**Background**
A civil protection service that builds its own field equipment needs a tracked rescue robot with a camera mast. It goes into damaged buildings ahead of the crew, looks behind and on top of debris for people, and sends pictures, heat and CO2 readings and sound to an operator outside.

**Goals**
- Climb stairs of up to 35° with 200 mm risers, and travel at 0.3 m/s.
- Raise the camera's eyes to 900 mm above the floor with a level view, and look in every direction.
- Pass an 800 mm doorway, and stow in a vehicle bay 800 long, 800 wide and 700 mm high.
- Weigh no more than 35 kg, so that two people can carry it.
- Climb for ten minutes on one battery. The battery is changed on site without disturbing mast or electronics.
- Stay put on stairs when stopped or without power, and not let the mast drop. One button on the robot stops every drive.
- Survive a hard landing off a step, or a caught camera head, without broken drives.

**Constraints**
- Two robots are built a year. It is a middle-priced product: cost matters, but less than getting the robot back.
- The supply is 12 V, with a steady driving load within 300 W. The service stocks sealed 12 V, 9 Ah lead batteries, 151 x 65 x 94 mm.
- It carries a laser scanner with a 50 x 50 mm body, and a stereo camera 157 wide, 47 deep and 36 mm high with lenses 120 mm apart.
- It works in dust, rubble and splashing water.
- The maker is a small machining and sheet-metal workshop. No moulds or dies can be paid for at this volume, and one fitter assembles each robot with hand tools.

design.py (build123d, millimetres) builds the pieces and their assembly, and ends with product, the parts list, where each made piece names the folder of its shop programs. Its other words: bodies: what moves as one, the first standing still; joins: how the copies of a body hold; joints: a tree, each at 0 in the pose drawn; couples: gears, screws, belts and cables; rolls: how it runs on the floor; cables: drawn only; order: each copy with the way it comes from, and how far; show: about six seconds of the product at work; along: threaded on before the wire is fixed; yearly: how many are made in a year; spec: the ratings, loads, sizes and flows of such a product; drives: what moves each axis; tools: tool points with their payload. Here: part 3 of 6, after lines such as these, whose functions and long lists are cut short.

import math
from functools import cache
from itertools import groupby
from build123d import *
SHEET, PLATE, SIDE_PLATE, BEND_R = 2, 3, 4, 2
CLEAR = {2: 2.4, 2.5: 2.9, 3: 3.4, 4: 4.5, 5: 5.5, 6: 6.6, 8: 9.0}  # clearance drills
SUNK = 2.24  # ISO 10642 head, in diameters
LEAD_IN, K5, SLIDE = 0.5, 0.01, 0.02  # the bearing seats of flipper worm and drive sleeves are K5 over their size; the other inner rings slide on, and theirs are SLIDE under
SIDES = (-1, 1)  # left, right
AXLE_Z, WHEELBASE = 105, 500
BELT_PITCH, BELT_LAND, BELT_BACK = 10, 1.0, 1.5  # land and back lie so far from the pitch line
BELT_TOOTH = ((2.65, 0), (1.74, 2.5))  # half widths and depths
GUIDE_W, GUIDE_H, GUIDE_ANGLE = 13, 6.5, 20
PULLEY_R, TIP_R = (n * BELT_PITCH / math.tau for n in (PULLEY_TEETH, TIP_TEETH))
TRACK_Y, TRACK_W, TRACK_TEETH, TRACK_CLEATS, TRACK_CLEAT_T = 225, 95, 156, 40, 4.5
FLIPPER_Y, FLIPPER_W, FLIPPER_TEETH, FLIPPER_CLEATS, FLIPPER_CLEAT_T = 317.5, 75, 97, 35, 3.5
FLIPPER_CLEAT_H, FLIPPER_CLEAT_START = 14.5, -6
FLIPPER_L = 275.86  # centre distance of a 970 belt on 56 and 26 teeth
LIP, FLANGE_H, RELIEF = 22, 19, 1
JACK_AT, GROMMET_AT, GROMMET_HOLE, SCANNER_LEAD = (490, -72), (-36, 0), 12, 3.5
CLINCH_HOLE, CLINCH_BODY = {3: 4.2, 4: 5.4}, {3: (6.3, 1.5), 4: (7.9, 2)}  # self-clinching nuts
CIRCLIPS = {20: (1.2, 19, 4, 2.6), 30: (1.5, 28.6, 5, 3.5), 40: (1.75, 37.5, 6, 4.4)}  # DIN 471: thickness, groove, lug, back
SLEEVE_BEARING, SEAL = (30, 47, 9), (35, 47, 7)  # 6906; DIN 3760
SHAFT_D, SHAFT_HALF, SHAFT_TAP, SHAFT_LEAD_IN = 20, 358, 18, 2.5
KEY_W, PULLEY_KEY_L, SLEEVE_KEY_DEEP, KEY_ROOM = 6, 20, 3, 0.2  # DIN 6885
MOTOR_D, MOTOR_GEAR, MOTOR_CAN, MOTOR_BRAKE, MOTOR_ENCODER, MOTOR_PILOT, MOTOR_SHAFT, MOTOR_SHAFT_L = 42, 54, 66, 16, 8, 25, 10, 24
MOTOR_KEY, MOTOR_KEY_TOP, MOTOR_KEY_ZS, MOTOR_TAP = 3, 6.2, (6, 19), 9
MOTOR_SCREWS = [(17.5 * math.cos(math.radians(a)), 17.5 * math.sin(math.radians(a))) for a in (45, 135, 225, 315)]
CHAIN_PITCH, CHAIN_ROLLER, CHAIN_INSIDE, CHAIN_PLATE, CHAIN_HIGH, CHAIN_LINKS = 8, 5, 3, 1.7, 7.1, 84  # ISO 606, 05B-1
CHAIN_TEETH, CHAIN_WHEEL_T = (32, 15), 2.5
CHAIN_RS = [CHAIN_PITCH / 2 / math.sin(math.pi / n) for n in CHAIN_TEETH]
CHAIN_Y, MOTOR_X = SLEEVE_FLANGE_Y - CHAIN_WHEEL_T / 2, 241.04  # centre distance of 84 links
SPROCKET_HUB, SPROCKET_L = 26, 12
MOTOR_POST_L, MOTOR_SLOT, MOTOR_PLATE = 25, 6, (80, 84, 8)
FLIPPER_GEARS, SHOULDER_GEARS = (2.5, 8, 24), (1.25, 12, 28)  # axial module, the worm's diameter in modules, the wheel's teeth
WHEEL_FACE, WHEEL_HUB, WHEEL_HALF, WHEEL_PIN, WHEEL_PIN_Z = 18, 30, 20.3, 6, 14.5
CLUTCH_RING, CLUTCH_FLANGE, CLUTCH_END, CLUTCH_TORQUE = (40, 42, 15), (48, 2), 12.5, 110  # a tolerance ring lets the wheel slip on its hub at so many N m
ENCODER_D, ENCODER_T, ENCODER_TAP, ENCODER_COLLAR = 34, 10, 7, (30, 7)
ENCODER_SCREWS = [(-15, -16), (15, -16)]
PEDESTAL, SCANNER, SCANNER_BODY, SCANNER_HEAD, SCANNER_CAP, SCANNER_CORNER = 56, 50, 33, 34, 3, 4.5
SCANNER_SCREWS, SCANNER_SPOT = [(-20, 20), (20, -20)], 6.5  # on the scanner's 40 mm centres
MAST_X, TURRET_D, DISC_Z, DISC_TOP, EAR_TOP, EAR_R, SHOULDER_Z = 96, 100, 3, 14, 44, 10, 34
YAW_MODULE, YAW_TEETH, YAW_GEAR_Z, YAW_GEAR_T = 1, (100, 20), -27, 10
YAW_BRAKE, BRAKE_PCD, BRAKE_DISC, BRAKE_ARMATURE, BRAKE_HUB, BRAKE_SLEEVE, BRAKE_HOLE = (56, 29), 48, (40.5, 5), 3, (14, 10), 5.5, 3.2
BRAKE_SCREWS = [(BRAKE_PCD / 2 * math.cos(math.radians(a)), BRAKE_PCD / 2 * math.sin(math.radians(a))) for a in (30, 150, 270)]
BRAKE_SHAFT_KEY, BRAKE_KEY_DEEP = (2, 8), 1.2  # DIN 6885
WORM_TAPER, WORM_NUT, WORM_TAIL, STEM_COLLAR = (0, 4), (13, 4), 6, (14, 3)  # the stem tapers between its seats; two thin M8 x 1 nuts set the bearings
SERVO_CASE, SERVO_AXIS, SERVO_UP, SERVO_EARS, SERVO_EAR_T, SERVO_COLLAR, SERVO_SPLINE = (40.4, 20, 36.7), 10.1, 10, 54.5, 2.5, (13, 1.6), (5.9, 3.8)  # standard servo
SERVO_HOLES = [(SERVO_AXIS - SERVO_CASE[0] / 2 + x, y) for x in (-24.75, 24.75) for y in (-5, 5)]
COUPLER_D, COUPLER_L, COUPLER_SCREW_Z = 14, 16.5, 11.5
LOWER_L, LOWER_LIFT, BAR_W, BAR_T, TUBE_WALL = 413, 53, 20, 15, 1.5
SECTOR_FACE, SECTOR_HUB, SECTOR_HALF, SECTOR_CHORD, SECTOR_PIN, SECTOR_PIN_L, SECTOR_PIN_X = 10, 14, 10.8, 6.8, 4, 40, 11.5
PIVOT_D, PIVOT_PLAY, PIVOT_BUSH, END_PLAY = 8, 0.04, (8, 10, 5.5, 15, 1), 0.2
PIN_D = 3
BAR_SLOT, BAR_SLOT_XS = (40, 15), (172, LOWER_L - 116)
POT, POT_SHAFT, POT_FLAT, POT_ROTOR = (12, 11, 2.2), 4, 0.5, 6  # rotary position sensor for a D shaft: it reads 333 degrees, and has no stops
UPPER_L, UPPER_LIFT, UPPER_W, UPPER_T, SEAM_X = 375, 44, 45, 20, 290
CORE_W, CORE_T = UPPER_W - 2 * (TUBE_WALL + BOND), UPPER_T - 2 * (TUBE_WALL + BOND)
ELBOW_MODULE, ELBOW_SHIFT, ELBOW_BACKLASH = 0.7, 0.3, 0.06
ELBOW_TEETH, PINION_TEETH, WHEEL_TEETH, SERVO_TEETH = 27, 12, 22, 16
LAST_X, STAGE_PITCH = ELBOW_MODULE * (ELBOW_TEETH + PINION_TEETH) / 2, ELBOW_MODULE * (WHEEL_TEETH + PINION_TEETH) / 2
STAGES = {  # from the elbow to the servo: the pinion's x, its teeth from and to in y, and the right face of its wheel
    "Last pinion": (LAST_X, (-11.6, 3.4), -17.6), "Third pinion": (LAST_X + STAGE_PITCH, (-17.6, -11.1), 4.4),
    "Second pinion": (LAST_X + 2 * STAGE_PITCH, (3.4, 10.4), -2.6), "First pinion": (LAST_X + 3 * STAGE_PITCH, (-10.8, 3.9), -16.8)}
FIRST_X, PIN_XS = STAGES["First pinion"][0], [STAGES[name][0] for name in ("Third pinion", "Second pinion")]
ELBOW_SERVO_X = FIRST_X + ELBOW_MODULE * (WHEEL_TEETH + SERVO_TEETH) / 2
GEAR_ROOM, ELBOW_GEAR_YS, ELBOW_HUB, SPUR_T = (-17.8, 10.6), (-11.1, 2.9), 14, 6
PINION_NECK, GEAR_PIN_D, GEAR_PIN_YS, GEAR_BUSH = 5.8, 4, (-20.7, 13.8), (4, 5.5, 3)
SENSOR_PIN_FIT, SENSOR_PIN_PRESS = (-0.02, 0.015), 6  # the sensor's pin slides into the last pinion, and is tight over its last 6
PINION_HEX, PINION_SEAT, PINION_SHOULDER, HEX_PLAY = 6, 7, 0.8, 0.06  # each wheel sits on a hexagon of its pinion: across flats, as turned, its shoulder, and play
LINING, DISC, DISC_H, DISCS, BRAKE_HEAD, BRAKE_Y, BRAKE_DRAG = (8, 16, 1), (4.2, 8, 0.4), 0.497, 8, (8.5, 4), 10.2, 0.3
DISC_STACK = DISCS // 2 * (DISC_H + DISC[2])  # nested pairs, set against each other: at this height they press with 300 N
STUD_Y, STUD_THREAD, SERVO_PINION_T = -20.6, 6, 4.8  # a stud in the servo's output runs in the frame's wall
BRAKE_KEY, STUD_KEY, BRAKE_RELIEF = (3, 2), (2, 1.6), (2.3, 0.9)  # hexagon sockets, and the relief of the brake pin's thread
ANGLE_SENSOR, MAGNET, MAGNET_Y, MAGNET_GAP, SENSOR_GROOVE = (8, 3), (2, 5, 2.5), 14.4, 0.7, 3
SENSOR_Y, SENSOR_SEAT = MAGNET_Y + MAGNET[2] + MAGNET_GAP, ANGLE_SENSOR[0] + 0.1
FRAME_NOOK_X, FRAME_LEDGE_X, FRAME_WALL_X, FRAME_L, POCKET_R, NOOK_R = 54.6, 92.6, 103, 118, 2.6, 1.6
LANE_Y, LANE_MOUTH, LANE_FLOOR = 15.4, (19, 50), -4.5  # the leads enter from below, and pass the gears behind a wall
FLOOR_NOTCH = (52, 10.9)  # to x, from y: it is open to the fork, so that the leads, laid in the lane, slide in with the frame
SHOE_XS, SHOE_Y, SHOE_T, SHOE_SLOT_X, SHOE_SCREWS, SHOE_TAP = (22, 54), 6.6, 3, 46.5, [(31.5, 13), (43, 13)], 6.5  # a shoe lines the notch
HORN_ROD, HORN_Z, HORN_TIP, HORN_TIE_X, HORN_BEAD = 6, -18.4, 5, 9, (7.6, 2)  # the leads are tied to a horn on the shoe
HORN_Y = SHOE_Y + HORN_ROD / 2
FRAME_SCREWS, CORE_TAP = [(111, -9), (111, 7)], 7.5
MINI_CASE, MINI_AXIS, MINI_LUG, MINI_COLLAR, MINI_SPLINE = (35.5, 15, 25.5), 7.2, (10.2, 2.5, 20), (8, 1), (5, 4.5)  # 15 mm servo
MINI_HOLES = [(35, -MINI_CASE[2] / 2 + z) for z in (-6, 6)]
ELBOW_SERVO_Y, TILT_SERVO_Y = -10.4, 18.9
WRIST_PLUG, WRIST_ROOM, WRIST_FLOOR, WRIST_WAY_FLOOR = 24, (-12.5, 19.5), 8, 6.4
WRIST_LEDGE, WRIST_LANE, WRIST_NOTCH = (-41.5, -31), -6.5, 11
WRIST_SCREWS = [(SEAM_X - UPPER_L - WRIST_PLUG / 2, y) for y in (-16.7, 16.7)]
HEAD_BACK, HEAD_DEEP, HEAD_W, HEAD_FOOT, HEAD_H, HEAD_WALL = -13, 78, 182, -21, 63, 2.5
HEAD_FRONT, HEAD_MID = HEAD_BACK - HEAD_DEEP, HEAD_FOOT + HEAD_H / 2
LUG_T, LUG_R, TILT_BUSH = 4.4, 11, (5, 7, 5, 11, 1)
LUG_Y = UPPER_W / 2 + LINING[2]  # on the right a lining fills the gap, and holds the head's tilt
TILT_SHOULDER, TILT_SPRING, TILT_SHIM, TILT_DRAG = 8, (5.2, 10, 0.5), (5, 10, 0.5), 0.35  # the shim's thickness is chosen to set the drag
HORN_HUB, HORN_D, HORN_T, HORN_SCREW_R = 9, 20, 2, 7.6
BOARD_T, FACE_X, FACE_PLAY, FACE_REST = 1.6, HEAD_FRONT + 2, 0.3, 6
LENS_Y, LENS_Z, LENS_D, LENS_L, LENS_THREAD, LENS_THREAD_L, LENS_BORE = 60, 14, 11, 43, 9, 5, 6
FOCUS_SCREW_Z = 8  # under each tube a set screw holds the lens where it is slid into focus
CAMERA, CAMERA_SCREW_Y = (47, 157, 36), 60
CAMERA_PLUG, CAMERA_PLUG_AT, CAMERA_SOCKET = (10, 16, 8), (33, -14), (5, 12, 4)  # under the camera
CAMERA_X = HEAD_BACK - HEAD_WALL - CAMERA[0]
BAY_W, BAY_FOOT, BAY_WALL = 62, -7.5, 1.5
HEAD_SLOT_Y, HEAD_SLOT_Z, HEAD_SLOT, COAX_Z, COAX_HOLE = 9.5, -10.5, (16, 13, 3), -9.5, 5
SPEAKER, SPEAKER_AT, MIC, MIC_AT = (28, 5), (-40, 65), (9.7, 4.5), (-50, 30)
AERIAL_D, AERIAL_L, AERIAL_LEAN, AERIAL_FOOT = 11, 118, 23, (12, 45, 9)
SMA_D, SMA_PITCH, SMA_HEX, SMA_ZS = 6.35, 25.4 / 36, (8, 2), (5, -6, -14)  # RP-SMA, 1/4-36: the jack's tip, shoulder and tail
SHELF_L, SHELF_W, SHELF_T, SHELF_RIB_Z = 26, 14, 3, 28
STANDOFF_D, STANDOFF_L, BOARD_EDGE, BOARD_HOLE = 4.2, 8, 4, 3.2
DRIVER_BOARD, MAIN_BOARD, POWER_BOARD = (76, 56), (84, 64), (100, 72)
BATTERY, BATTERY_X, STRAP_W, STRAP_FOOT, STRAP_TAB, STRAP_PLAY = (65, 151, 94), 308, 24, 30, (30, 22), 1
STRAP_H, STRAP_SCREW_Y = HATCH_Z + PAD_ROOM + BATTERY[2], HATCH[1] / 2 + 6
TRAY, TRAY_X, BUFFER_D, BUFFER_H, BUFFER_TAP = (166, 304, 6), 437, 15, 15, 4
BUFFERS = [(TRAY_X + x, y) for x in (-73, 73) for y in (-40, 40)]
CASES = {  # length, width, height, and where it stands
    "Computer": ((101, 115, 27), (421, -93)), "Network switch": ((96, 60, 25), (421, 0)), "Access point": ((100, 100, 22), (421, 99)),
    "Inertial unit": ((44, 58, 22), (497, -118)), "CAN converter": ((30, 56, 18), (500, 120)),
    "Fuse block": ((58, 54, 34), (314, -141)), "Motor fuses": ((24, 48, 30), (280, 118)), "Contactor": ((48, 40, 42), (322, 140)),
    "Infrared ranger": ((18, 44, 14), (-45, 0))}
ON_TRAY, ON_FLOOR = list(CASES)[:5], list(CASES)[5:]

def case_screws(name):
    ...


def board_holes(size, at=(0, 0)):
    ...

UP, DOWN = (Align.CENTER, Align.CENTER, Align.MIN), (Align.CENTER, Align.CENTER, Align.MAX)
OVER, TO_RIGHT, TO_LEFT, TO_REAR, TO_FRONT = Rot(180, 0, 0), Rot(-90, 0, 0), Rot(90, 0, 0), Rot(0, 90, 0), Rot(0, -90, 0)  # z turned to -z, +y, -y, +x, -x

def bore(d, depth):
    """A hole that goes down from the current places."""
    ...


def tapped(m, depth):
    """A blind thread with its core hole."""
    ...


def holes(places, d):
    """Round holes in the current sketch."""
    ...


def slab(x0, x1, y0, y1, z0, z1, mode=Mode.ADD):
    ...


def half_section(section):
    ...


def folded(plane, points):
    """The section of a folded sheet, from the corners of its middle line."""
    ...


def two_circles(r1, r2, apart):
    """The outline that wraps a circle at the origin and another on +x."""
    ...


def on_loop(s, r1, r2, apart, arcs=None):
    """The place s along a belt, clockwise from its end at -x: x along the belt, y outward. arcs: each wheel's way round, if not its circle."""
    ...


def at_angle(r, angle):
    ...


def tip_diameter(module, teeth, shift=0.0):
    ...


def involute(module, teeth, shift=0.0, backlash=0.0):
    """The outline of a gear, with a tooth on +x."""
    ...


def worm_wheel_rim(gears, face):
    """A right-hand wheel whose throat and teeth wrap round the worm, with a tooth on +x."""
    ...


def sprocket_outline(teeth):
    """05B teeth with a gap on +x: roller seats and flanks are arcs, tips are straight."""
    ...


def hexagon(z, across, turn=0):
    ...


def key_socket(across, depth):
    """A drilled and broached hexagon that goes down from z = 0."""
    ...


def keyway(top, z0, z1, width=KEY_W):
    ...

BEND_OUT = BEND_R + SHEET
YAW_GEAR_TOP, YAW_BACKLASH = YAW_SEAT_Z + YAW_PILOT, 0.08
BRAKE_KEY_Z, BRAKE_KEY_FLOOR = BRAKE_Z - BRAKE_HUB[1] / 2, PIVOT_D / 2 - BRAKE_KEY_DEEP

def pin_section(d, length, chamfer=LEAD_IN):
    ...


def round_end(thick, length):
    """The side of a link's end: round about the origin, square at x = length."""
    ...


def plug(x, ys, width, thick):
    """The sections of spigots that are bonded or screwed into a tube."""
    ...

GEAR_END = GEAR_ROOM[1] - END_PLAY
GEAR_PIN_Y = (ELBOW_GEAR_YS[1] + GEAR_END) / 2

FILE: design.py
@cache
def make_lead_shoe():
    """It covers the notch's edges beside and behind the leads, which are tied to its horn and so lie still there."""
    (x0, x1), (notch_x, notch_y), edge, top = SHOE_XS, FLOOR_NOTCH, UPPER_W / 2, -UPPER_T / 2
    with BuildPart() as shoe:
        slab(x0, x1, SHOE_Y, edge, top, top - SHOE_T)
        with BuildSketch(Plane.XY.offset(top)):
            with Locations((x0, notch_y + END_PLAY)):
                RectangleRounded(notch_x - END_PLAY - x0, CORE_W / 2 - notch_y - END_PLAY, NOOK_R, align=(Align.MIN, Align.MIN))
        extrude(amount=-CORE_T / 2 - top)
        with BuildSketch(Plane.XZ.offset(-HORN_Y)):
            Polygon((x0, top - 1), (x0, HORN_Z), (x0 + HORN_ROD, HORN_Z), (x0 + HORN_ROD, top - 1), align=None)
        extrude(amount=HORN_ROD / 2 - 1, both=True)
        with Locations(Pos(HORN_TIP, HORN_Y, HORN_Z) * TO_REAR):
            Cylinder(HORN_ROD / 2, x0 + HORN_ROD - HORN_TIP, align=UP)
            with Locations((0, (HORN_ROD - HORN_BEAD[0]) / 2 + 0.2)):  # the bead that keeps the tie on stands away from the leads
                Cylinder(HORN_BEAD[0] / 2, HORN_BEAD[1], align=UP)
        with BuildSketch(Plane.XY.offset(top)):
            with Locations((0, LANE_Y)):
                RectangleRounded(SHOE_SLOT_X, edge, 2, align=(Align.MIN, Align.MIN))
            with Locations(*SHOE_SCREWS):
                Circle(CLEAR[2] / 2)
        extrude(amount=SHOE_T, both=True, mode=Mode.SUBTRACT)
    return shoe.part


UPPER_SCREWS = FRAME_SCREWS + [(UPPER_L + x, y) for x, y in WRIST_SCREWS]
ELBOW_SERVO_SCREWS = [(ELBOW_SERVO_X + x, ELBOW_SERVO_Y - z) for x, z in MINI_HOLES]
TILT_SERVO_SCREWS = [(-x, TILT_SERVO_Y + z) for x, z in MINI_HOLES]
LUG_HALF = MINI_LUG[1] / 2


FRAME_POCKETS = [  # from and to in x and y, floor and corner: for the gears, the servo and its lug; the leads' lane and its mouth
    (-CORE_T, FRAME_LEDGE_X, *GEAR_ROOM, -CORE_T, POCKET_R), (FRAME_NOOK_X, FRAME_LEDGE_X, 0, LANE_Y + 2 * NOOK_R, LANE_FLOOR, NOOK_R),
    (FRAME_NOOK_X, FRAME_LEDGE_X, 0, LANE_Y, -CORE_T, NOOK_R), (FRAME_LEDGE_X - 12, FRAME_WALL_X, GEAR_ROOM[0], LANE_Y + 2 * POCKET_R, -LUG_HALF, POCKET_R),
    (sum(LANE_MOUTH) / 2, FRAME_L + 12, LANE_Y, CORE_W, LANE_FLOOR, POCKET_R), (*LANE_MOUTH, LANE_Y, CORE_W, -CORE_T, NOOK_R)]
BRAKE_SEAT_Y = BRAKE_Y - 1


@cache
def make_elbow_frame():
    with BuildPart() as frame:
        extrude(round_end(CORE_T, FRAME_L), CORE_W / 2, both=True)
        for x0, x1, y0, y1, floor, corner in FRAME_POCKETS:
            with BuildSketch(Plane.XY.offset(floor)):
                with Locations((x0, y0)):
                    RectangleRounded(x1 - x0, y1 - y0, corner, align=(Align.MIN, Align.MIN))
            extrude(amount=2 * CORE_T, mode=Mode.SUBTRACT)
        with Locations(Pos(0, CORE_W / 2, 0) * TO_RIGHT):
            bore(PIVOT_BUSH[1], CORE_W)
        with Locations(Pos(FIRST_X, CORE_W / 2, 0) * TO_RIGHT):
            bore(BRAKE_HEAD[0], CORE_W / 2 - BRAKE_SEAT_Y)
        with Locations(Pos(LAST_X, CORE_W / 2, 0) * TO_RIGHT):
            bore(SENSOR_SEAT, CORE_W / 2 - SENSOR_Y)
        slab(LAST_X, LANE_MOUTH[0] + NOOK_R, SENSOR_Y, CORE_W, -SENSOR_GROOVE / 2, SENSOR_GROOVE / 2, Mode.SUBTRACT)
        with Locations(*[Pos(x, y, -CORE_T / 2) * OVER for x, y in SHOE_SCREWS]):
            tapped(2, SHOE_TAP)
        for xs, d, to in (([LAST_X], GEAR_BUSH[1], CORE_W / 2), (PIN_XS, GEAR_PIN_D, GEAR_PIN_YS[1] + END_PLAY), ([FIRST_X], 3, 0), ([ELBOW_SERVO_X], GEAR_BUSH[1], 0)):
            with Locations(*[Pos(x, -CORE_W / 2, 0) * TO_LEFT for x in xs]):
                bore(d, CORE_W / 2 + to)
        with Locations(*[(x, y, -LUG_HALF) for x, y in ELBOW_SERVO_SCREWS]):
            bore(3, CORE_T)
        with Locations(*[Pos(x, y, -CORE_T / 2) * OVER for x, y in FRAME_SCREWS]):
            tapped(3, CORE_TAP)
    return frame.part


def spur_section(teeth, shift, length, hole):
    tip = tip_diameter(ELBOW_MODULE, teeth, shift)
    return [(hole, 0, 0.3), (tip, 0), (tip, length), (hole, length, 0.3)]


def spur(teeth, shift, length, hole):
    with BuildPart() as gear:
        extrude(involute(ELBOW_MODULE, teeth, shift, ELBOW_BACKLASH), length, dir=(0, 0, 1))
        revolve(half_section(spur_section(teeth, shift, length, hole)), Axis.Z, mode=Mode.INTERSECT)
    return gear.part


ELBOW_GEAR = (ELBOW_TEETH, -ELBOW_SHIFT, ELBOW_GEAR_YS[1] - ELBOW_GEAR_YS[0], PIVOT_D)
SPUR_WHEEL, PINION_TURN = (WHEEL_TEETH, -ELBOW_SHIFT, SPUR_T, PINION_HEX), 180 / PINION_TEETH


def elbow_gear_section(hole=PIVOT_D):
    teeth, shift, face, _ = ELBOW_GEAR
    tip, length = tip_diameter(ELBOW_MODULE, teeth, shift), GEAR_END - ELBOW_GEAR_YS[0]
    return [(hole, 0, 0.3), (tip, 0), (tip, face), (ELBOW_HUB, face), (ELBOW_HUB, length, 0.3), (hole, length, 0.3)]


def gear_gaps(teeth, shift, z):
    with BuildSketch(Plane.XY.offset(z)) as gaps:
        Circle(UPPER_T)
        add(involute(ELBOW_MODULE, teeth, shift, ELBOW_BACKLASH), mode=Mode.SUBTRACT)
    return gaps.sketch


@cache
def make_elbow_gear():
    teeth, shift, face, _ = ELBOW_GEAR
    with BuildPart() as gear:
        revolve(half_section(elbow_gear_section()), Axis.Z)
        extrude(gear_gaps(teeth, shift, 0), face, mode=Mode.SUBTRACT)
        with Locations((0, 0, GEAR_PIN_Y - ELBOW_GEAR_YS[0])):
            Cylinder(PIN_D / 2, UPPER_T, rotation=(90, 0, 0), mode=Mode.SUBTRACT)
    return gear.part


@cache
def make_spur_wheel():
    with BuildPart() as wheel:
        add(spur(*SPUR_WHEEL))
        extrude(hexagon(0, PINION_HEX + HEX_PLAY), SPUR_T, mode=Mode.SUBTRACT)
    return wheel.part


def pinion_ends(name):
    """The first pinion ends inside its wheel, which lies on the lining, and under the disc springs."""
    return (STAGES[name][2] + END_PLAY, BRAKE_Y - DISC_STACK) if name == "First pinion" else (GEAR_ROOM[0] + END_PLAY, GEAR_END)


def pinion_seat(name):
    """Where its wheel's hexagon begins, and the shoulder that it ends on."""
    _, (z0, _), wheel = STAGES[name]
    return (wheel + SPUR_T, wheel) if wheel > z0 else (max(wheel, pinion_ends(name)[0]), z0)


def pinion_section(name, hole=GEAR_PIN_D):
    """A pinion on its sleeve, with a seat for a wheel."""
    _, (z0, z1), _ = STAGES[name]
    (low, high), (free, shoulder), tip = pinion_ends(name), pinion_seat(name), tip_diameter(ELBOW_MODULE, PINION_TEETH, ELBOW_SHIFT)
    if free > shoulder:
        outside = [(tip, z0), (tip, z1), (PINION_NECK, z1), (PINION_NECK, shoulder - PINION_SHOULDER), (PINION_SEAT, shoulder - PINION_SHOULDER), (PINION_SEAT, high, 0.4)]
    else:
        start = [(PINION_NECK, low), (PINION_NECK, free - 0.6), (PINION_SEAT, free)] if free > low + 1 else [(PINION_SEAT, low, 0.4)]
        outside = [*start, (PINION_SEAT, z0), (tip, z0), (tip, z1), *([(PINION_NECK, z1), (PINION_NECK, high)] if high > z1 + 1 else [])]
    return [(hole, low), *outside, (hole, high)]


def pinion(name):
    (_, (z0, z1), _), (free, shoulder) = STAGES[name], pinion_seat(name)
    with BuildPart() as part:
        revolve(half_section(pinion_section(name)), Axis.Z)
        extrude(gear_gaps(PINION_TEETH, ELBOW_SHIFT, z0), z1 - z0, mode=Mode.SUBTRACT)
        with BuildSketch(Plane.XY.offset(shoulder)):
            Circle(UPPER_T / 2)
            add(hexagon(0, PINION_HEX, -PINION_TURN), mode=Mode.SUBTRACT)
        extrude(amount=math.copysign(UPPER_W, free - shoulder), mode=Mode.SUBTRACT)
    return part.part


@cache
def make_first_pinion():
    return pinion("First pinion")


@cache
def make_second_pinion():
    return pinion("Second pinion")


@cache
def make_third_pinion():
    return pinion("Third pinion")


@cache
def make_last_pinion():
    return pinion("Last pinion")


GEAR_PIN_L = GEAR_PIN_YS[1] - GEAR_PIN_YS[0]


@cache
def make_gear_pin():
    with BuildPart() as pin:
        revolve(half_section(pin_section(GEAR_PIN_D, GEAR_PIN_L, 0.3)), Axis.Z)
    return pin.part


SENSOR_PIN_LANDS = [  # diameter, from and to
    (GEAR_PIN_D + SENSOR_PIN_FIT[0], GEAR_PIN_YS[0], GEAR_END - SENSOR_PIN_PRESS), (GEAR_PIN_D + SENSOR_PIN_FIT[1], GEAR_END - SENSOR_PIN_PRESS, MAGNET_Y),
    (MAGNET[0] - PIVOT_PLAY, MAGNET_Y, MAGNET_Y + MAGNET[2])]


@cache
def make_sensor_pin():
    """It carries the last pinion in two bushes, and on its tip the magnet of the elbow's angle sensor."""
    (a, z0, z1), (b, _, z2), (c, _, z3) = SENSOR_PIN_LANDS
    with BuildPart() as pin:
        revolve(half_section([(0, z0), (a, z0, 0.3), (a, z1), (b, z1), (b, z2), (c, z2), (c, z3, 0.3), (0, z3)]), Axis.Z)
    return pin.part


def brake_pin_section(more=0):
    d, head, top, end, wall = GEAR_PIN_D - PIVOT_PLAY + more, BRAKE_HEAD[0] - PIVOT_PLAY, BRAKE_Y + BRAKE_HEAD[1], GEAR_PIN_YS[0], GEAR_ROOM[0]
    neck, wide = BRAKE_RELIEF
    return [(0, end), (3, end, 0.3), (3, wall - wide), (neck, wall - wide), (neck, wall), (d, wall), (d, BRAKE_Y), (head, BRAKE_Y), (head, top, 0.3), (0, top)]


@cache
def make_brake_pin():
    """The first pinion runs on it. Screwed home to its shoulder, it gives the disc springs their height."""
    with BuildPart() as pin:
        revolve(half_section(brake_pin_section()), Axis.Z)
        with Locations((0, 0, BRAKE_Y + BRAKE_HEAD[1])):
            add(key_socket(*BRAKE_KEY), mode=Mode.SUBTRACT)
    return pin.part


MINI_HORN_Z = MINI_COLLAR[1] + 0.4
STUD_L = ELBOW_SERVO_Y - MINI_HORN_Z - SERVO_PINION_T - STUD_Y
STUD_SECTION = [(0, -STUD_THREAD), (2.5, -STUD_THREAD, 0.25), (2.5, 0), (GEAR_PIN_D - SLIDE, 0), (GEAR_PIN_D - SLIDE, STUD_L, 0.3), (0, STUD_L)]


@cache
def make_servo_stud():
    """It holds the servo's pinion on its spline, and runs in a bush that takes the force of the teeth."""
    with BuildPart() as stud:
        revolve(half_section(STUD_SECTION), Axis.Z)
        with Locations((0, 0, STUD_L)):
            add(key_socket(*STUD_KEY), mode=Mode.SUBTRACT)
    return stud.part


WRIST_BACK, WRIST_TAP = SEAM_X - UPPER_L, 5
WRIST_POCKETS = [  # from and to in x, left edge and floor: the servo's pocket, its ledge, the cable's way and its lane
    (WRIST_LEDGE[1], UPPER_T, WRIST_ROOM[1], WRIST_FLOOR), (WRIST_LEDGE[0], WRIST_LEDGE[1] + 8, WRIST_ROOM[1], LUG_HALF),
    (WRIST_BACK - WRIST_PLUG - 8, WRIST_LEDGE[0], -WRIST_ROOM[0], WRIST_WAY_FLOOR), (WRIST_LEDGE[0] - 8, WRIST_LEDGE[1] + 8, WRIST_LANE, WRIST_WAY_FLOOR)]


@cache
def make_wrist():
    y0, y1 = WRIST_ROOM
    with BuildPart() as wrist:
        extrude(round_end(UPPER_T, WRIST_BACK), UPPER_W / 2, both=True)
        extrude(plug(WRIST_BACK, [0], CORE_W, CORE_T), -WRIST_PLUG)
        chamfer(wrist.edges().group_by(Axis.X)[0], LEAD_IN)
        for x0, x1, top, floor in WRIST_POCKETS:
            with BuildSketch(Plane.XY.offset(floor)):
                with Locations(((x0 + x1) / 2, (y0 + top) / 2)):
                    RectangleRounded(x1 - x0, top - y0, POCKET_R)
            extrude(amount=-UPPER_T, mode=Mode.SUBTRACT)
        with BuildSketch(Plane.XZ.offset(-y1)):
            with Locations((0, -UPPER_T / 2)):
                SlotCenterToCenter(UPPER_T, WRIST_NOTCH, rotation=90)  # for the servo's output
        extrude(amount=y1 - UPPER_W / 2, mode=Mode.SUBTRACT)
        with Locations(Pos(0, -UPPER_W / 2, 0) * TO_LEFT):
            bore(4, UPPER_W / 2 + y0)
        with Locations(*[Pos(x, y, LUG_HALF) * OVER for x, y in TILT_SERVO_SCREWS]):
            tapped(3, WRIST_TAP)
        with Locations(*[Pos(x, y, -CORE_T / 2) * OVER for x, y in WRIST_SCREWS]):
            tapped(3, CORE_TAP)
    return wrist.part


# ======== Head
HEAD_IN_Y, HEAD_IN_FOOT, HEAD_IN_TOP = HEAD_W / 2 - HEAD_WALL, HEAD_FOOT + HEAD_WALL, HEAD_FOOT + HEAD_H - HEAD_WALL
AERIAL_PLACE = Pos(*AERIAL_FOOT) * Rot(0, AERIAL_LEAN, 0)
HORN_SCREWS = [(-HORN_SCREW_R, 0), (HORN_SCREW_R, 0)]


@cache
def make_head_shell():
    with BuildPart() as shell:
        slab(HEAD_FRONT, HEAD_BACK, -HEAD_W / 2, HEAD_W / 2, HEAD_FOOT, HEAD_FOOT + HEAD_H)
        fillet(shell.edges().filter_by(Axis.X) + shell.faces().sort_by(Axis.X)[-1].edges(), 1.5)
        with BuildSketch(Plane(AERIAL_PLACE * Pos(0, 0, SMA_ZS[1]))):  # a shelf for the aerial's jack, and a rib over it
            SlotCenterPoint((-SHELF_L / 2, 0), (0, 0), SHELF_W)
            Circle(SMA_D / 2 + 0.1, mode=Mode.SUBTRACT)
        extrude(amount=SHELF_T)
        with BuildSketch(Plane.XZ.offset(-AERIAL_FOOT[1])):
            toe, heel = ((AERIAL_PLACE * Pos(x, 0, SMA_ZS[1] + 1)).position for x in (-SHELF_W / 2, -SHELF_L))
            Polygon((heel.X, heel.Z), (toe.X, toe.Z), (HEAD_BACK - 1, SHELF_RIB_Z), align=None)
        extrude(amount=SHELF_T / 2, both=True)
        slab(HEAD_FRONT, HEAD_BACK - HEAD_WALL, -HEAD_IN_Y, HEAD_IN_Y, HEAD_IN_FOOT, HEAD_IN_TOP, Mode.SUBTRACT)
        for s in SIDES:
            for z, way in ((HEAD_IN_FOOT, 1), (HEAD_IN_TOP, -1)):  # ribs that the face rests on
                for y in (HEAD_IN_Y - HEAD_WALL, BAY_W / 2 + 2 * FACE_REST):
                    slab(FACE_X + BOARD_T, HEAD_BACK - HEAD_WALL, s * y, s * (y + HEAD_WALL), z, z + way * FACE_REST)
            with BuildSketch(Plane.XZ.offset(-s * LUG_Y)):
                Circle(LUG_R)
                with Locations((HEAD_BACK / 2, 0)):
                    Rectangle(-HEAD_BACK, 2 * LUG_R)
                holes([(0, 0)], TILT_BUSH[1] if s > 0 else HORN_HUB + 0.2)
                if s < 0:
                    holes(HORN_SCREWS, 1.7)
            extrude(amount=-s * LUG_T)
        with BuildSketch(Plane.YZ.offset(HEAD_BACK)):
            with Locations((HEAD_SLOT_Y, HEAD_SLOT_Z)):
                RectangleRounded(*HEAD_SLOT, rotation=90)
            with Locations(*[(s * CAMERA_SCREW_Y, LENS_Z) for s in SIDES]):
                Circle(CLEAR[3] / 2)
            with Locations((AERIAL_FOOT[1], COAX_Z)):
                Circle(COAX_HOLE / 2)
        extrude(amount=-HEAD_WALL, mode=Mode.SUBTRACT)
        for (d, _), at in ((SPEAKER, SPEAKER_AT), (MIC, MIC_AT)):  # seats, with sound holes under them
            with BuildSketch(Plane.XY.offset(HEAD_IN_FOOT)):
                with Locations(at):
                    Circle(d / 2 + 1.7)
                    Circle(d / 2 + 0.2, mode=Mode.SUBTRACT)
            extrude(amount=HEAD_WALL)
        with Locations((*MIC_AT, HEAD_IN_FOOT), (*SPEAKER_AT, HEAD_IN_FOOT), *[(SPEAKER_AT[0] + x, SPEAKER_AT[1] + y, HEAD_IN_FOOT) for x, y in (at_angle(8, math.tau * k / 8) for k in range(8))]):
            bore(3, HEAD_WALL)
    return shell.part


BAY_BACK = CAMERA_X - BAY_WALL
BAY_HOLE_X, BAY_HOLE_Z = BAY_BACK - 7, LENS_Z - 10


@cache
def make_sensor_bay():
    half, top = BAY_W / 2, HEAD_IN_TOP - FACE_PLAY
    with BuildPart() as bay:
        slab(FACE_X, CAMERA_X, -half - BAY_WALL, half + BAY_WALL, BAY_FOOT - BAY_WALL, top)
        slab(FACE_X + BOARD_T, FACE_X + BOARD_T + BAY_WALL, -half - 4, half + 4, BAY_FOOT - 4, top)  # flange behind the face
        slab(FACE_X, BAY_BACK, -half, half, BAY_FOOT, top, Mode.SUBTRACT)
        with Locations(Pos(BAY_HOLE_X, -half, BAY_HOLE_Z) * TO_RIGHT):
            bore(7, BAY_WALL)  # for the sensors' leads
    return bay.part


FACE_SIZE = (2 * (HEAD_IN_Y - FACE_PLAY), HEAD_IN_TOP - HEAD_IN_FOOT - 2 * FACE_PLAY)
FACE_NOTCH = (BAY_W + 2 * (BAY_WALL + FACE_PLAY), BAY_FOOT - BAY_WALL - FACE_PLAY - HEAD_MID)  # width, foot
FACE_HOLES, FACE_HOLE = [(s * LENS_Y, LENS_Z - HEAD_MID) for s in SIDES], LENS_THREAD + 0.3


@cache
def make_sensor_board():
    with BuildPart() as board:
        with BuildSketch() as outline:
            Rectangle(*FACE_SIZE)
            with Locations((0, FACE_NOTCH[1])):
                Rectangle(FACE_NOTCH[0], HEAD_H, align=(Align.CENTER, Align.MIN), mode=Mode.SUBTRACT)
            fillet(outline.vertices(), 0.6)
            holes(FACE_HOLES, FACE_HOLE)
        extrude(amount=BOARD_T)
    return board.part


LENS_TAIL = FACE_X - CAMERA_X - LENS_THREAD_L
LENS_SECTION = [(LENS_BORE, LENS_TAIL), (LENS_THREAD, LENS_TAIL, 0.4), (LENS_THREAD, 0), (LENS_D, 0), (LENS_D, LENS_L, LEAD_IN), (LENS_BORE, LENS_L, 0.8)]


@cache
def make_lens_tube():
    """It screws into the camera's M9 x 0.5 lens mount, and its shoulder holds the face in the shell."""
    with BuildPart() as tube:
        revolve(half_section(LENS_SECTION), Axis.Z)
        with Locations(Pos(-LENS_D / 2, 0, FOCUS_SCREW_Z) * TO_FRONT):
            bore(3, LENS_D / 2)
    return tube.part


# ======== Carriers and boards in the hull
STRAP_Y, STRAP_X = BATTERY[1] / 2 + STRAP_PLAY, BATTERY[0] / 2 + STRAP_PLAY


@cache
def make_battery_strap():
    mid = SHEET / 2
    leg, top, foot, tab = STRAP_Y + mid, STRAP_H + mid, STRAP_Y + STRAP_FOOT, STRAP_X + mid
    with BuildPart() as strap:
        extrude(folded(Plane.YZ, [(-foot, mid), (-leg, mid), (-leg, top), (leg, top), (leg, mid), (foot, mid)]), STRAP_W / 2, both=True)
        extrude(folded(Plane.XZ, [(-tab, top + mid - STRAP_TAB[1]), (-tab, top), (tab, top), (tab, top + mid - STRAP_TAB[1])]), STRAP_TAB[0] / 2, both=True)
        with Locations(*[(0, s * STRAP_SCREW_Y, SHEET) for s in SIDES]):
            bore(CLINCH_HOLE[4], SHEET)
    return strap.part


@cache
def make_electronics_tray():
    with BuildPart() as tray:
        with BuildSketch():
            with Locations((TRAY_X, 0)):
                RectangleRounded(*TRAY)
            holes(BUFFERS, CLEAR[4])
            holes([p for name in ON_TRAY for p in case_screws(name)], CLEAR[3])
            for (length, width, _), at in (CASES[name] for name in ON_TRAY[:3]):
                with Locations(at):
                    RectangleRounded(length - 24, width - 28, 8, mode=Mode.SUBTRACT)  # air for the cases
        extrude(amount=SHEET)
    return tray.part


BOARD_CORNER = 2


def bare_board(size):
    with BuildPart() as board:
        with BuildSketch():
            RectangleRounded(*size, BOARD_CORNER)
            holes(board_holes(size), BOARD_HOLE)
        extrude(amount=BOARD_T)
    return board.part


@cache
def make_driver_board():
    return bare_board(DRIVER_BOARD)


@cache
def make_main_board():
    return bare_board(MAIN_BOARD)


@cache
def make_power_board():
    return bare_board(POWER_BOARD)


# ======== Bought: fasteners and bearings
def shank(m, length):
    return [(0, -length), (m, -length, 0.1 * m)]


@cache
def make_button_screw(m, length):  # ISO 7380
    head, key = {3: (5.7, 2), 4: (7.6, 2.5), 5: (9.5, 3), 6: (10.5, 4)}[m]
    high = 0.55 * m
    with BuildPart() as screw:
        with BuildSketch(Plane.XZ):
            with BuildLine():
                Polyline((0.4 * key + 0.14 * m, high), (0, high), (0, -length), (0.39 * m, -length), (m / 2, 0.12 * m - length), (m / 2, 0), (head / 2, 0), (head / 2, 0.15 * high))
                RadiusArc((head / 2, 0.15 * high), (0.4 * key + 0.14 * m, high), -0.6 * head)
            make_face()
        revolve(axis=Axis.Z)
        extrude(hexagon(high, key), -0.6 * high, mode=Mode.SUBTRACT)
    return screw.part


@cache
def make_cap_screw(m, length):  # ISO 4762
    head, key = {2: (3.8, 1.5), 2.5: (4.5, 2), 3: (5.5, 2.5), 4: (7, 3), 6: (10, 5)}[m]
    with BuildPart() as screw:
        revolve(half_section([*shank(m, length), (m, 0), (head, 0), (head, m, 0.1 * m), (0, m)]), Axis.Z)
        extrude(hexagon(m, key), -0.55 * m, mode=Mode.SUBTRACT)
    return screw.part


@cache
def make_sunk_screw(m, length):  # ISO 10642
    with BuildPart() as screw:
        revolve(half_section([*shank(m, length), (m, -0.62 * m), (SUNK * m, 0), (0, 0)]), Axis.Z)
        extrude(hexagon(0, {3: 2, 4: 2.5, 8: 5}[m]), -0.4 * m, mode=Mode.SUBTRACT)
    return screw.part


@cache
def make_set_screw(m, length):  # ISO 4026
    with BuildPart() as screw:
        revolve(half_section([*shank(m, length), (m, 0), (0, 0)]), Axis.Z)
        extrude(hexagon(0, m / 2), -0.5 * m, mode=Mode.SUBTRACT)
    return screw.part


@cache
def make_horn_screw():  # ST2.2 x 6.5
    with BuildPart() as screw:
        revolve(half_section([(0, -6.5), (0.4, -6.5), (2.2, -4.7), (2.2, 0), (4.2, 0), (4.2, 1.8, 0.7), (0, 1.8)]), Axis.Z)
        with Locations((0, 0, 1.8), Location((0, 0, 1.8), (0, 0, 90))):
            Box(2, 0.5, 1, align=DOWN, mode=Mode.SUBTRACT)
    return screw.part


@cache
def make_tilt_pivot():  # shoulder screw 5 x 8, M4
    top = TILT_SHOULDER + 4
    with BuildPart() as screw:
        revolve(half_section([*shank(4, 8), (4, -2), (3, -2), (3, 0), (5, 0), (5, TILT_SHOULDER), (9, TILT_SHOULDER), (9, top, 0.4), (0, top)]), Axis.Z)
        extrude(hexagon(top, 2.5), -2, mode=Mode.SUBTRACT)
    return screw.part


@cache
def make_nut(m, across, high):
    with BuildPart() as nut:
        extrude(hexagon(0, across), high)
        Cylinder(m / 2, high, align=UP, mode=Mode.SUBTRACT)
    return nut.part


POST_THREAD, MOTOR_POST_THREAD = 6, 12


@cache
def make_hex_post(m, length):
    with BuildPart() as post:
        extrude(hexagon(0, 5.5), length)
        revolve(half_section([*shank(m, POST_THREAD), (m, 0), (0, 0)]), Axis.Z)
        with Locations((0, 0, length)):
            bore(m, POST_THREAD)
    return post.part


@cache
def make_motor_post():
    with BuildPart() as post:
        extrude(hexagon(0, 8), MOTOR_POST_L)
        with Locations(Pos(0, 0, MOTOR_POST_L), OVER):
            bore(5, MOTOR_POST_THREAD)
    return post.part


@cache
def make_ring(inside, outside, z0, z1):
    with BuildPart() as ring:
        revolve(half_section([(inside, z0), (outside, z0), (outside, z1), (inside, z1)]), Axis.Z)
    return ring.part


@cache
def make_tolerance_ring(size):
    inside, outside, wide = size
    return make_ring(inside - 0.04, outside + 0.04, -wide / 2, wide / 2)


@cache
def make_clinch_nut(m):
    hole, (body, high) = CLINCH_HOLE[m], CLINCH_BODY[m]
    with BuildPart() as nut:
        revolve(half_section([(m, -0.9), (hole, -0.9), (hole, 0), (body, 0), (body, high), (m, high)]), Axis.Z)
    return nut.part


@cache
def make_dowel(d, length):  # ISO 8734
    with BuildPart() as dowel:
        revolve(half_section([(0, -length / 2), (d, -length / 2, 0.1 * d), (d, length / 2, 0.1 * d), (0, length / 2)]), Axis.Z)
    return dowel.part


@cache
def make_spring_pin(d, length):  # ISO 8752
    with BuildPart() as pin:
        revolve(half_section([(0.6 * d, -length / 2), (d, -length / 2, 0.1 * d), (d, length / 2, 0.1 * d), (0.6 * d, length / 2)]), Axis.Z)
        keyway(d, -length, length, 0.08 * d)
    return pin.part


@cache
def make_key(width, length):  # DIN 6885 A; it lies on z = 0, along x
    with BuildPart() as key:
        with BuildSketch():
            SlotOverall(length, width)
        extrude(amount=width)
    return key.part


@cache
def make_circlip(d):  # DIN 471
    thick, groove, lug, back = CIRCLIPS[d]
    with BuildPart() as clip:
        with BuildSketch():
            with Locations((0, 0.2 * back)):
                Circle(groove / 2 + 0.8 * back)
            eyes = [(s * 0.75 * lug, -math.sqrt((groove / 2 + lug / 2) ** 2 - (0.75 * lug) ** 2)) for s in SIDES]
            with Locations(*eyes):
                Circle(0.55 * lug)
            holes(eyes, 0.4 * lug)
            Circle(groove / 2, mode=Mode.SUBTRACT)
            Rectangle(0.5 * lug, d, align=(Align.CENTER, Align.MAX), mode=Mode.SUBTRACT)
        extrude(amount=thick)
    return clip.part


def race_split(size):
    return size[0] + 0.32 * (size[1] - size[0])


@cache
def make_inner_ring(size):
    with BuildPart() as ring:
        revolve(half_section([(size[0], 0, 0.3), (race_split(size), 0), (race_split(size), size[2]), (size[0], size[2], 0.3)]), Axis.Z)
    return ring.part


@cache
def make_outer_ring(size):
    """With the balls and the seals, which lie back from its faces."""
    inside, lip, (_, outside, wide) = race_split(size) + 0.2, size[0] + 0.68 * (size[1] - size[0]), size
    with BuildPart() as ring:
        revolve(half_section([(inside, 0.4), (lip, 0.4), (lip, 0), (outside, 0, 0.3), (outside, wide, 0.3), (lip, wide), (lip, wide - 0.4), (inside, wide - 0.4)]), Axis.Z)
    return ring.part


@cache
def make_bush(size):
    inside, outside, length, flange, thick = size
    with BuildPart() as bush:
        revolve(half_section([(inside + 0.05, thick - length), (outside, thick - length, 0.4), (outside, 0), (flange, 0), (flange, thick), (inside + 0.05, thick, 0.3)]), Axis.Z)
    return bush.part


@cache
def make_liner(inside, outside, length):
    with BuildPart() as liner:
        revolve(half_section([(inside + 0.05, 0), (outside, 0, 0.04 * outside), (outside, length), (inside + 0.05, length, 0.03 * outside)]), Axis.Z)
    return liner.part


@cache
def make_disc_spring(size, high):  # DIN 2093, as it is pressed; its rim lies on z = 0
    inside, outside, thick = size
    with BuildPart() as spring:
        revolve(half_section([(inside, high - thick), (outside, 0), (outside, thick), (inside, high)]), Axis.Z)
    return spring.part


@cache
def make_shim(size):  # DIN 988
    inside, outside, thick = size
    return make_ring(inside + 0.05, outside - 0.05, 0, thick)


@cache
def make_lip_seal():
    d, outside, wide = SEAL
    with BuildPart() as seal:
        revolve(half_section([(d + 3, 0), (outside, 0, 0.4), (outside, wide, 0.4), (outside - 3, wide), (outside - 3, 2), (d + 4.5, 2), (d + 4.5, wide - 0.4), (d + 3, wide - 0.4), (d, 5), (d + 3, 2)]), Axis.Z)
    return seal.part


@cache
def make_corner_bead():
    """Sealant in the slit that the folds leave at a corner of the tub."""
    with BuildPart() as bead:
        slab(0, LIP + RELIEF, -BEND_OUT / 2, BEND_OUT / 2, 0, BEND_OUT + RELIEF)
        fillet(bead.edges().filter_by(Axis.Y).group_by(Axis.X)[0].sort_by(Axis.Z)[0], BEND_OUT)
    return bead.part


@cache
def make_grommet():
    with BuildPart() as grommet:
        revolve(half_section([(8, -SHEET - 3), (GROMMET_HOLE - 1, -SHEET - 3), (GROMMET_HOLE + 1.6, -SHEET), (GROMMET_HOLE, -SHEET), (GROMMET_HOLE, 0), (16, 0), (16, 2, 0.8),
                              (SCANNER_LEAD, 2), (SCANNER_LEAD, 1), (8, 1)]), Axis.Z)
    return grommet.part


@cache
def make_oval_grommet():
    (length, width), lip = BAR_SLOT, 0.8
    with BuildPart() as grommet:
        for z0, z1, over in ((-TUBE_WALL - lip, -TUBE_WALL, 1), (-TUBE_WALL, 0, 0), (0, lip, 2)):
            with BuildSketch(Plane.XY.offset(z0)):
                SlotOverall(length + over, width + over)
                SlotOverall(length - 2.4, width - 2.4, mode=Mode.SUBTRACT)
            extrude(amount=z1 - z0)
    return grommet.part


@cache
def make_rubber_buffer():
    with BuildPart() as buffer:
        Cylinder(BUFFER_D / 2, BUFFER_H, align=UP)
        with Locations(Pos(0, 0, BUFFER_H), OVER):
            bore(4, BUFFER_TAP)
    return buffer.part


# ======== Bought: belts, chains and drives
def cleated_belt(r2, apart, width, teeth, cleats, cleat_t, cleat_h, start):
    loop = lambda s: on_loop(s, PULLEY_R, r2, apart)
    tooth = [(-u, depth) for u, depth in BELT_TOOTH] + [(u, depth) for u, depth in BELT_TOOTH[::-1]]
    inside = [(loop((k + 0.5) * BELT_PITCH + u) * Pos(0, -BELT_LAND - depth)).position for k in range(teeth) for u, depth in tooth]
    rib_top = GUIDE_W / 2 - GUIDE_H * math.tan(math.radians(GUIDE_ANGLE))
    rib = Face(Wire.make_polygon([(0, -BELT_LAND - depth, z) for depth, z in ((-0.5, -GUIDE_W / 2), (0, -GUIDE_W / 2), (GUIDE_H, -rib_top), (GUIDE_H, rib_top), (0, GUIDE_W / 2), (-0.5, GUIDE_W / 2))]))
    path = two_circles(PULLEY_R, r2, apart).wire()
    first = path.order_edges()[0]
    way = first % 0 if (first % 0).cross(first @ 0 - Vector(apart / 2, 0)).Z > 0 else -(first % 0)
    with BuildPart() as belt:
        with BuildSketch():
            add(two_circles(PULLEY_R + BELT_BACK, r2 + BELT_BACK, apart))
            with Locations(*[loop(start + k * teeth * BELT_PITCH / cleats) for k in range(cleats)]):
                Rectangle(cleat_t, cleat_h, align=(Align.CENTER, Align.MIN))
            add(Face(Wire.make_polygon(inside[::-1])), mode=Mode.SUBTRACT)
        extrude(amount=width / 2, both=True)
        add(Solid.sweep(Plane(first @ 0, way, (0, 0, 1)).location * rib, path))
    return belt.part

@cache
def make_main_track():
    return cleated_belt(PULLEY_R, WHEELBASE, TRACK_W, TRACK_TEETH, TRACK_CLEATS, TRACK_CLEAT_T, AXLE_Z - PULLEY_R, 0)


@cache
def make_flipper_track():
    return cleated_belt(TIP_R, FLIPPER_L, FLIPPER_W, FLIPPER_TEETH, FLIPPER_CLEATS, FLIPPER_CLEAT_T, FLIPPER_CLEAT_H, FLIPPER_CLEAT_START)


@cache
def make_chain():
    pins = [on_loop(k * CHAIN_PITCH, *CHAIN_RS, MOTOR_X, [n * CHAIN_PITCH for n in CHAIN_TEETH]) for k in range(CHAIN_LINKS)]
    with BuildPart() as chain:
        with BuildSketch(Plane.XY.offset(CHAIN_INSIDE / 2), Plane.XY.offset(-CHAIN_INSIDE / 2 - CHAIN_PLATE)):
            add(two_circles(*(r + CHAIN_ROLLER / 2 for r in CHAIN_RS), MOTOR_X))
            add(two_circles(*(r - CHAIN_ROLLER / 2 for r in CHAIN_RS), MOTOR_X), mode=Mode.SUBTRACT)
            with Locations(*pins):
                Circle(CHAIN_HIGH / 2)
        extrude(amount=CHAIN_PLATE)
        with Locations(*pins):
            Cylinder(CHAIN_ROLLER / 2, CHAIN_INSIDE)
    return chain.part


SPROCKET_SCREW_Z = 7


@cache
def make_motor_sprocket():
    with BuildPart() as sprocket:
        extrude(sprocket_outline(CHAIN_TEETH[1]), CHAIN_WHEEL_T / 2, both=True)
        Cylinder(SPROCKET_HUB / 2, SPROCKET_L - CHAIN_WHEEL_T / 2, align=UP)
        Cylinder(MOTOR_SHAFT / 2 + 0.01, 2 * SPROCKET_L, mode=Mode.SUBTRACT)
        keyway(MOTOR_KEY_TOP + KEY_ROOM, -SPROCKET_L, SPROCKET_L, MOTOR_KEY)
        with Locations(Pos(-SPROCKET_HUB / 2, 0, SPROCKET_SCREW_Z) * TO_FRONT):
            bore(4, SPROCKET_HUB / 2)
    return sprocket.part


MOTOR_L = MOTOR_GEAR + MOTOR_CAN + MOTOR_BRAKE + MOTOR_ENCODER


@cache
def make_gearmotor():
    can, brake = -MOTOR_GEAR - MOTOR_CAN, MOTOR_ENCODER - MOTOR_L
    with BuildPart() as motor:
        revolve(half_section([(0, -MOTOR_L), (MOTOR_D - 10, -MOTOR_L, 1), (MOTOR_D - 10, brake), (MOTOR_D - 3, brake, 1), (MOTOR_D - 3, can), (MOTOR_D, can, 1),
                              (MOTOR_D, -MOTOR_GEAR, 0.5), (MOTOR_D - 4, -MOTOR_GEAR), (MOTOR_D - 4, 1 - MOTOR_GEAR), (MOTOR_D, 1 - MOTOR_GEAR), (MOTOR_D, 0, 0.4),
                              (MOTOR_PILOT, 0), (MOTOR_PILOT, 2, 0.3), (MOTOR_SHAFT + 0.2, 2), (MOTOR_SHAFT + 0.2, -10), (0, -10)]), Axis.Z)
        with Locations(*MOTOR_SCREWS):
            bore(4, MOTOR_TAP)
        slab(-MOTOR_D / 2 + 1, -MOTOR_D / 2 + 8, -8, 8, -MOTOR_L + 1, can)  # socket for motor, brake and encoder
    return motor.part


@cache
def make_gearmotor_shaft():
    with BuildPart() as shaft:
        revolve(half_section([(0, -10), (MOTOR_SHAFT, -10), (MOTOR_SHAFT, MOTOR_SHAFT_L, 0.4), (0, MOTOR_SHAFT_L)]), Axis.Z)
        slab(0, MOTOR_KEY_TOP, -MOTOR_KEY / 2, MOTOR_KEY / 2, *MOTOR_KEY_ZS)  # its key
    return shaft.part


@cache
def make_yaw_brake():
    (d, length), top = YAW_BRAKE, -BRAKE_DISC[1]
    with BuildPart() as brake:
        revolve(half_section([(BRAKE_HUB[0] + 1, top), (d - 1, top), (d - 1, top - BRAKE_ARMATURE), (d, top - BRAKE_ARMATURE), (d, -length, LEAD_IN), (BRAKE_HUB[0] + 1, -length)]), Axis.Z)
        with Locations(*BRAKE_SCREWS):
            Cylinder(BRAKE_SLEEVE / 2, -top, align=DOWN)
            bore(BRAKE_HOLE, length)
    return brake.part


@cache
def make_yaw_brake_rotor():
    (disc, thick), (hub, length), key = BRAKE_DISC, BRAKE_HUB, BRAKE_SHAFT_KEY[0]
    with BuildPart() as rotor:
        revolve(half_section([(PIVOT_D, 0), (disc, 0), (disc, -thick), (hub, -thick), (hub, -length), (PIVOT_D, -length)]), Axis.Z)
        keyway(BRAKE_KEY_FLOOR + key + KEY_ROOM, -length, 0, key)
    return rotor.part


@cache
def make_encoder_case():
    with BuildPart() as case:
        with BuildSketch():
            Circle(ENCODER_D / 2)
            with Locations((0, ENCODER_SCREWS[0][1])):
                SlotCenterToCenter(2 * ENCODER_SCREWS[1][0], 10)
            holes([(0, 0)], SHAFT_D + 6.4)
            holes(ENCODER_SCREWS, CLEAR[3])
        extrude(amount=ENCODER_T)
    return case.part


ENCODER_SCREW_Z = ENCODER_T + 0.5 + ENCODER_COLLAR[1] / 2


@cache
def make_encoder_ring():
    (collar, high), z = ENCODER_COLLAR, ENCODER_T + 0.5
    with BuildPart() as ring:
        revolve(half_section([(SHAFT_D + 0.05, 0.5, 0.3), (SHAFT_D + 6, 0.5), (SHAFT_D + 6, z), (collar, z), (collar, z + high, LEAD_IN), (SHAFT_D + 0.05, z + high, LEAD_IN)]), Axis.Z)
        with Locations(Pos(0, collar / 2, ENCODER_SCREW_Z) * TO_RIGHT):
            bore(4, collar / 2)
    return ring.part


@cache
def make_angle_sensor():
    with BuildPart() as sensor:
        Cylinder(ANGLE_SENSOR[0] / 2, ANGLE_SENSOR[1], align=UP)
    return sensor.part


@cache
def make_potentiometer_case():
    with BuildPart() as case:
        Box(*POT, align=UP)
        chamfer(case.faces().sort_by(Axis.Z)[0].edges(), 0.3)
        Cylinder(POT_ROTOR / 2 + 0.1, POT[2], align=UP, mode=Mode.SUBTRACT)
    return case.part


@cache
def make_potentiometer_rotor():
    with BuildPart() as rotor:
        Cylinder(POT_ROTOR / 2, POT[2] - 0.2, align=UP)
        Cylinder(POT_SHAFT / 2, POT[2], align=UP, mode=Mode.SUBTRACT)
        slab(-POT_SHAFT / 2 + 0.5, POT_SHAFT / 2 - 0.5, POT_SHAFT / 2 - POT_FLAT, POT_SHAFT / 2 + 0.1, 0, POT[2] - 0.2)  # the flat of its D
    return rotor.part


@cache
def make_flipper_wheel():
    with BuildPart() as wheel:
        add(worm_wheel_rim(FLIPPER_GEARS, WHEEL_FACE))
        revolve(half_section([(0, -WHEEL_FACE / 2), (CLUTCH_RING[1] + 2, -WHEEL_FACE / 2), (CLUTCH_RING[1], 1 - WHEEL_FACE / 2), (CLUTCH_RING[1], WHEEL_FACE / 2 - 1),
                              (CLUTCH_RING[1] + 2, WHEEL_FACE / 2), (0, WHEEL_FACE / 2)]), Axis.Z, mode=Mode.SUBTRACT)
    return wheel.part


@cache
def make_shoulder_sector():
    with BuildPart() as sector:
        add(worm_wheel_rim(SHOULDER_GEARS, SECTOR_FACE))
        Cylinder(SECTOR_HUB / 2 - 1, 2 * SECTOR_HALF, mode=Mode.SUBTRACT)
        revolve(half_section([(PIVOT_D, -SECTOR_HALF, LEAD_IN), (SECTOR_HUB, -SECTOR_HALF, LEAD_IN), (SECTOR_HUB, SECTOR_HALF, LEAD_IN), (PIVOT_D, SECTOR_HALF, LEAD_IN)]), Axis.Z)
        slab(-TURRET_D, TURRET_D, SECTOR_CHORD, TURRET_D, -SECTOR_HALF, SECTOR_HALF, Mode.SUBTRACT)
        with Locations((SECTOR_PIN_X, 0, SECTOR_FACE / 2)):
            bore(SECTOR_PIN, SECTOR_FACE)
    return sector.part


def spline(d, z):
    """The 25 teeth of a servo's output."""
    with BuildSketch(Plane.XY.offset(z)) as teeth:
        Polygon(*[at_angle(d / 2 - 0.25 * (k % 2), math.pi * k / 25) for k in range(50)], align=None)
    return teeth.sketch


@cache
def make_servo_case():
    length, width, high = SERVO_CASE
    with BuildPart() as case:
        with BuildSketch(Plane.XY.offset(SERVO_UP)):
            with Locations((SERVO_AXIS - length / 2, 0)):
                RectangleRounded(length, width, 1)
        extrude(amount=-high)
        with BuildSketch():
            with Locations((SERVO_AXIS - length / 2, 0)):
                RectangleRounded(SERVO_EARS, width, 1.6)
            holes(SERVO_HOLES, 3.2)  # the eyelets in its grommets
        extrude(amount=SERVO_EAR_T)
        with Locations((0, 0, SERVO_UP)):
            Cylinder(SERVO_COLLAR[0] / 2, SERVO_COLLAR[1], align=UP)
        with Locations((0, 0, SERVO_UP + SERVO_COLLAR[1])):
            bore(SERVO_SPLINE[0] + 0.2, 4)
    return case.part


SPLINE_FOOT, SPLINE_GAP, SPLINE_TAP, YAW_PINION_T = SERVO_UP + SERVO_COLLAR[1], 0.3, 6, 7.5
SPLINE_TOP = SPLINE_FOOT + SERVO_SPLINE[1]


@cache
def make_servo_output():
    with BuildPart() as output:
        with Locations((0, 0, SPLINE_FOOT)):
            Cylinder(SERVO_SPLINE[0] / 2, 4, align=DOWN)
        extrude(spline(SERVO_SPLINE[0], SPLINE_FOOT), SERVO_SPLINE[1])
        with Locations((0, 0, SPLINE_TOP)):
            bore(3, SPLINE_TAP)
    return output.part


@cache
def make_yaw_pinion():
    with BuildPart() as gear:
        extrude(involute(YAW_MODULE, YAW_TEETH[1], 0, YAW_BACKLASH), YAW_PINION_T, dir=(0, 0, 1))
        Cylinder(CLEAR[3] / 2, YAW_PINION_T, align=UP, mode=Mode.SUBTRACT)
        extrude(spline(SERVO_SPLINE[0], 0), SERVO_SPLINE[1] - SPLINE_GAP, mode=Mode.SUBTRACT)
    return gear.part


@cache
def make_spline_coupler():
    with BuildPart() as coupler:
        Cylinder(COUPLER_D / 2, COUPLER_L, align=UP)
        extrude(spline(SERVO_SPLINE[0], 0), SERVO_SPLINE[1] - SPLINE_GAP, mode=Mode.SUBTRACT)
        with Locations((0, 0, COUPLER_L)):
            bore(WORM_TAIL + 0.02, COUPLER_L - 5)
        with Locations(Pos(COUPLER_D / 2, 0, COUPLER_SCREW_Z) * TO_REAR):
            bore(4, COUPLER_D / 2)
    return coupler.part


@cache
def make_mini_servo_case():
    length, thick, high = MINI_CASE
    with BuildPart() as case:
        slab(-MINI_AXIS, length - MINI_AXIS, -thick / 2, thick / 2, -high, 0)
        fillet(case.edges().filter_by(Axis.Z), 2)
        slab(0, length - MINI_AXIS + MINI_LUG[0], -LUG_HALF, LUG_HALF, -(high + MINI_LUG[2]) / 2, (MINI_LUG[2] - high) / 2)
        with Locations(*[Pos(x, LUG_HALF, z) * TO_RIGHT for x, z in MINI_HOLES]):
            bore(3.2, MINI_LUG[1])
        Cylinder(MINI_COLLAR[0] / 2, MINI_COLLAR[1], align=UP)
        with Locations((0, 0, MINI_COLLAR[1])):
            bore(MINI_SPLINE[0] + 0.2, 5)
    return case.part


@cache
def make_mini_servo_output():
    with BuildPart() as output:
        with Locations((0, 0, MINI_COLLAR[1])):
            Cylinder(MINI_SPLINE[0] / 2, 5, align=DOWN)
        extrude(spline(MINI_SPLINE[0], MINI_COLLAR[1]), MINI_SPLINE[1] - MINI_COLLAR[1])
        with Locations((0, 0, MINI_SPLINE[1])):
            bore(2.5, 5)
    return output.part


@cache
def make_servo_pinion():
    with BuildPart() as gear:
        extrude(involute(ELBOW_MODULE, SERVO_TEETH, ELBOW_SHIFT, ELBOW_BACKLASH), SERVO_PINION_T, dir=(0, 0, 1))
        Cylinder(1.3, SERVO_PINION_T, align=UP, mode=Mode.SUBTRACT)
        extrude(spline(MINI_SPLINE[0], 0), MINI_SPLINE[1] - MINI_HORN_Z, mode=Mode.SUBTRACT)
    return gear.part


HORN_SEAT = LUG_Y + LUG_T - TILT_SERVO_Y


@cache
def make_tilt_horn():
    with BuildPart() as horn:
        revolve(half_section([(CLEAR[2.5], MINI_HORN_Z), (HORN_HUB, MINI_HORN_Z, 0.4), (HORN_HUB, HORN_SEAT), (HORN_D, HORN_SEAT), (HORN_D, HORN_SEAT + HORN_T, 0.3), (CLEAR[2.5], HORN_SEAT + HORN_T)]), Axis.Z)
        extrude(spline(MINI_SPLINE[0], 0), MINI_SPLINE[1], mode=Mode.SUBTRACT)
        with Locations(*[(x, y, HORN_SEAT + HORN_T) for x, y in HORN_SCREWS]):
            bore(2.4, HORN_T)
    return horn.part


# ======== Bought: sensors and electrics
@cache
def make_scanner():
    with BuildPart() as scanner:
        with BuildSketch():
            RectangleRounded(SCANNER, SCANNER, SCANNER_CORNER)
        extrude(amount=SCANNER_BODY)
        revolve(half_section([(0, SCANNER_BODY), (SCANNER - 0.2, SCANNER_BODY), (SCANNER - 1, SCANNER_BODY + SCANNER_HEAD), (0, SCANNER_BODY + SCANNER_HEAD)]), Axis.Z)
        with Locations(*[Pos(x, y) * OVER for x, y in SCANNER_SCREWS]):
            bore(3, 5)
    return scanner.part


@cache
def make_scanner_cap():
    with BuildPart() as cap:
        Cylinder(SCANNER / 2 - 0.5, SCANNER_CAP, align=UP)
        fillet(cap.edges().sort_by(Axis.Z)[-1], SCANNER_CAP - 0.5)
    return cap.part


@cache
def make_stereo_camera():
    deep, wide, high = CAMERA
    with BuildPart() as camera:
        slab(0, deep, -wide / 2, wide / 2, -high / 2, high / 2)
        fillet(camera.edges().filter_by(Axis.X), 4)
        with Locations(*[Pos(0, s * LENS_Y, 0) * TO_FRONT for s in SIDES]):
            bore(LENS_THREAD, LENS_THREAD_L + 2)
        with Locations(*[Pos(deep, s * CAMERA_SCREW_Y, 0) * TO_REAR for s in SIDES]):
            bore(3, 7)
        with Locations((*CAMERA_PLUG_AT, -high / 2)):
            Box(*CAMERA_SOCKET, align=UP, mode=Mode.SUBTRACT)
    return camera.part
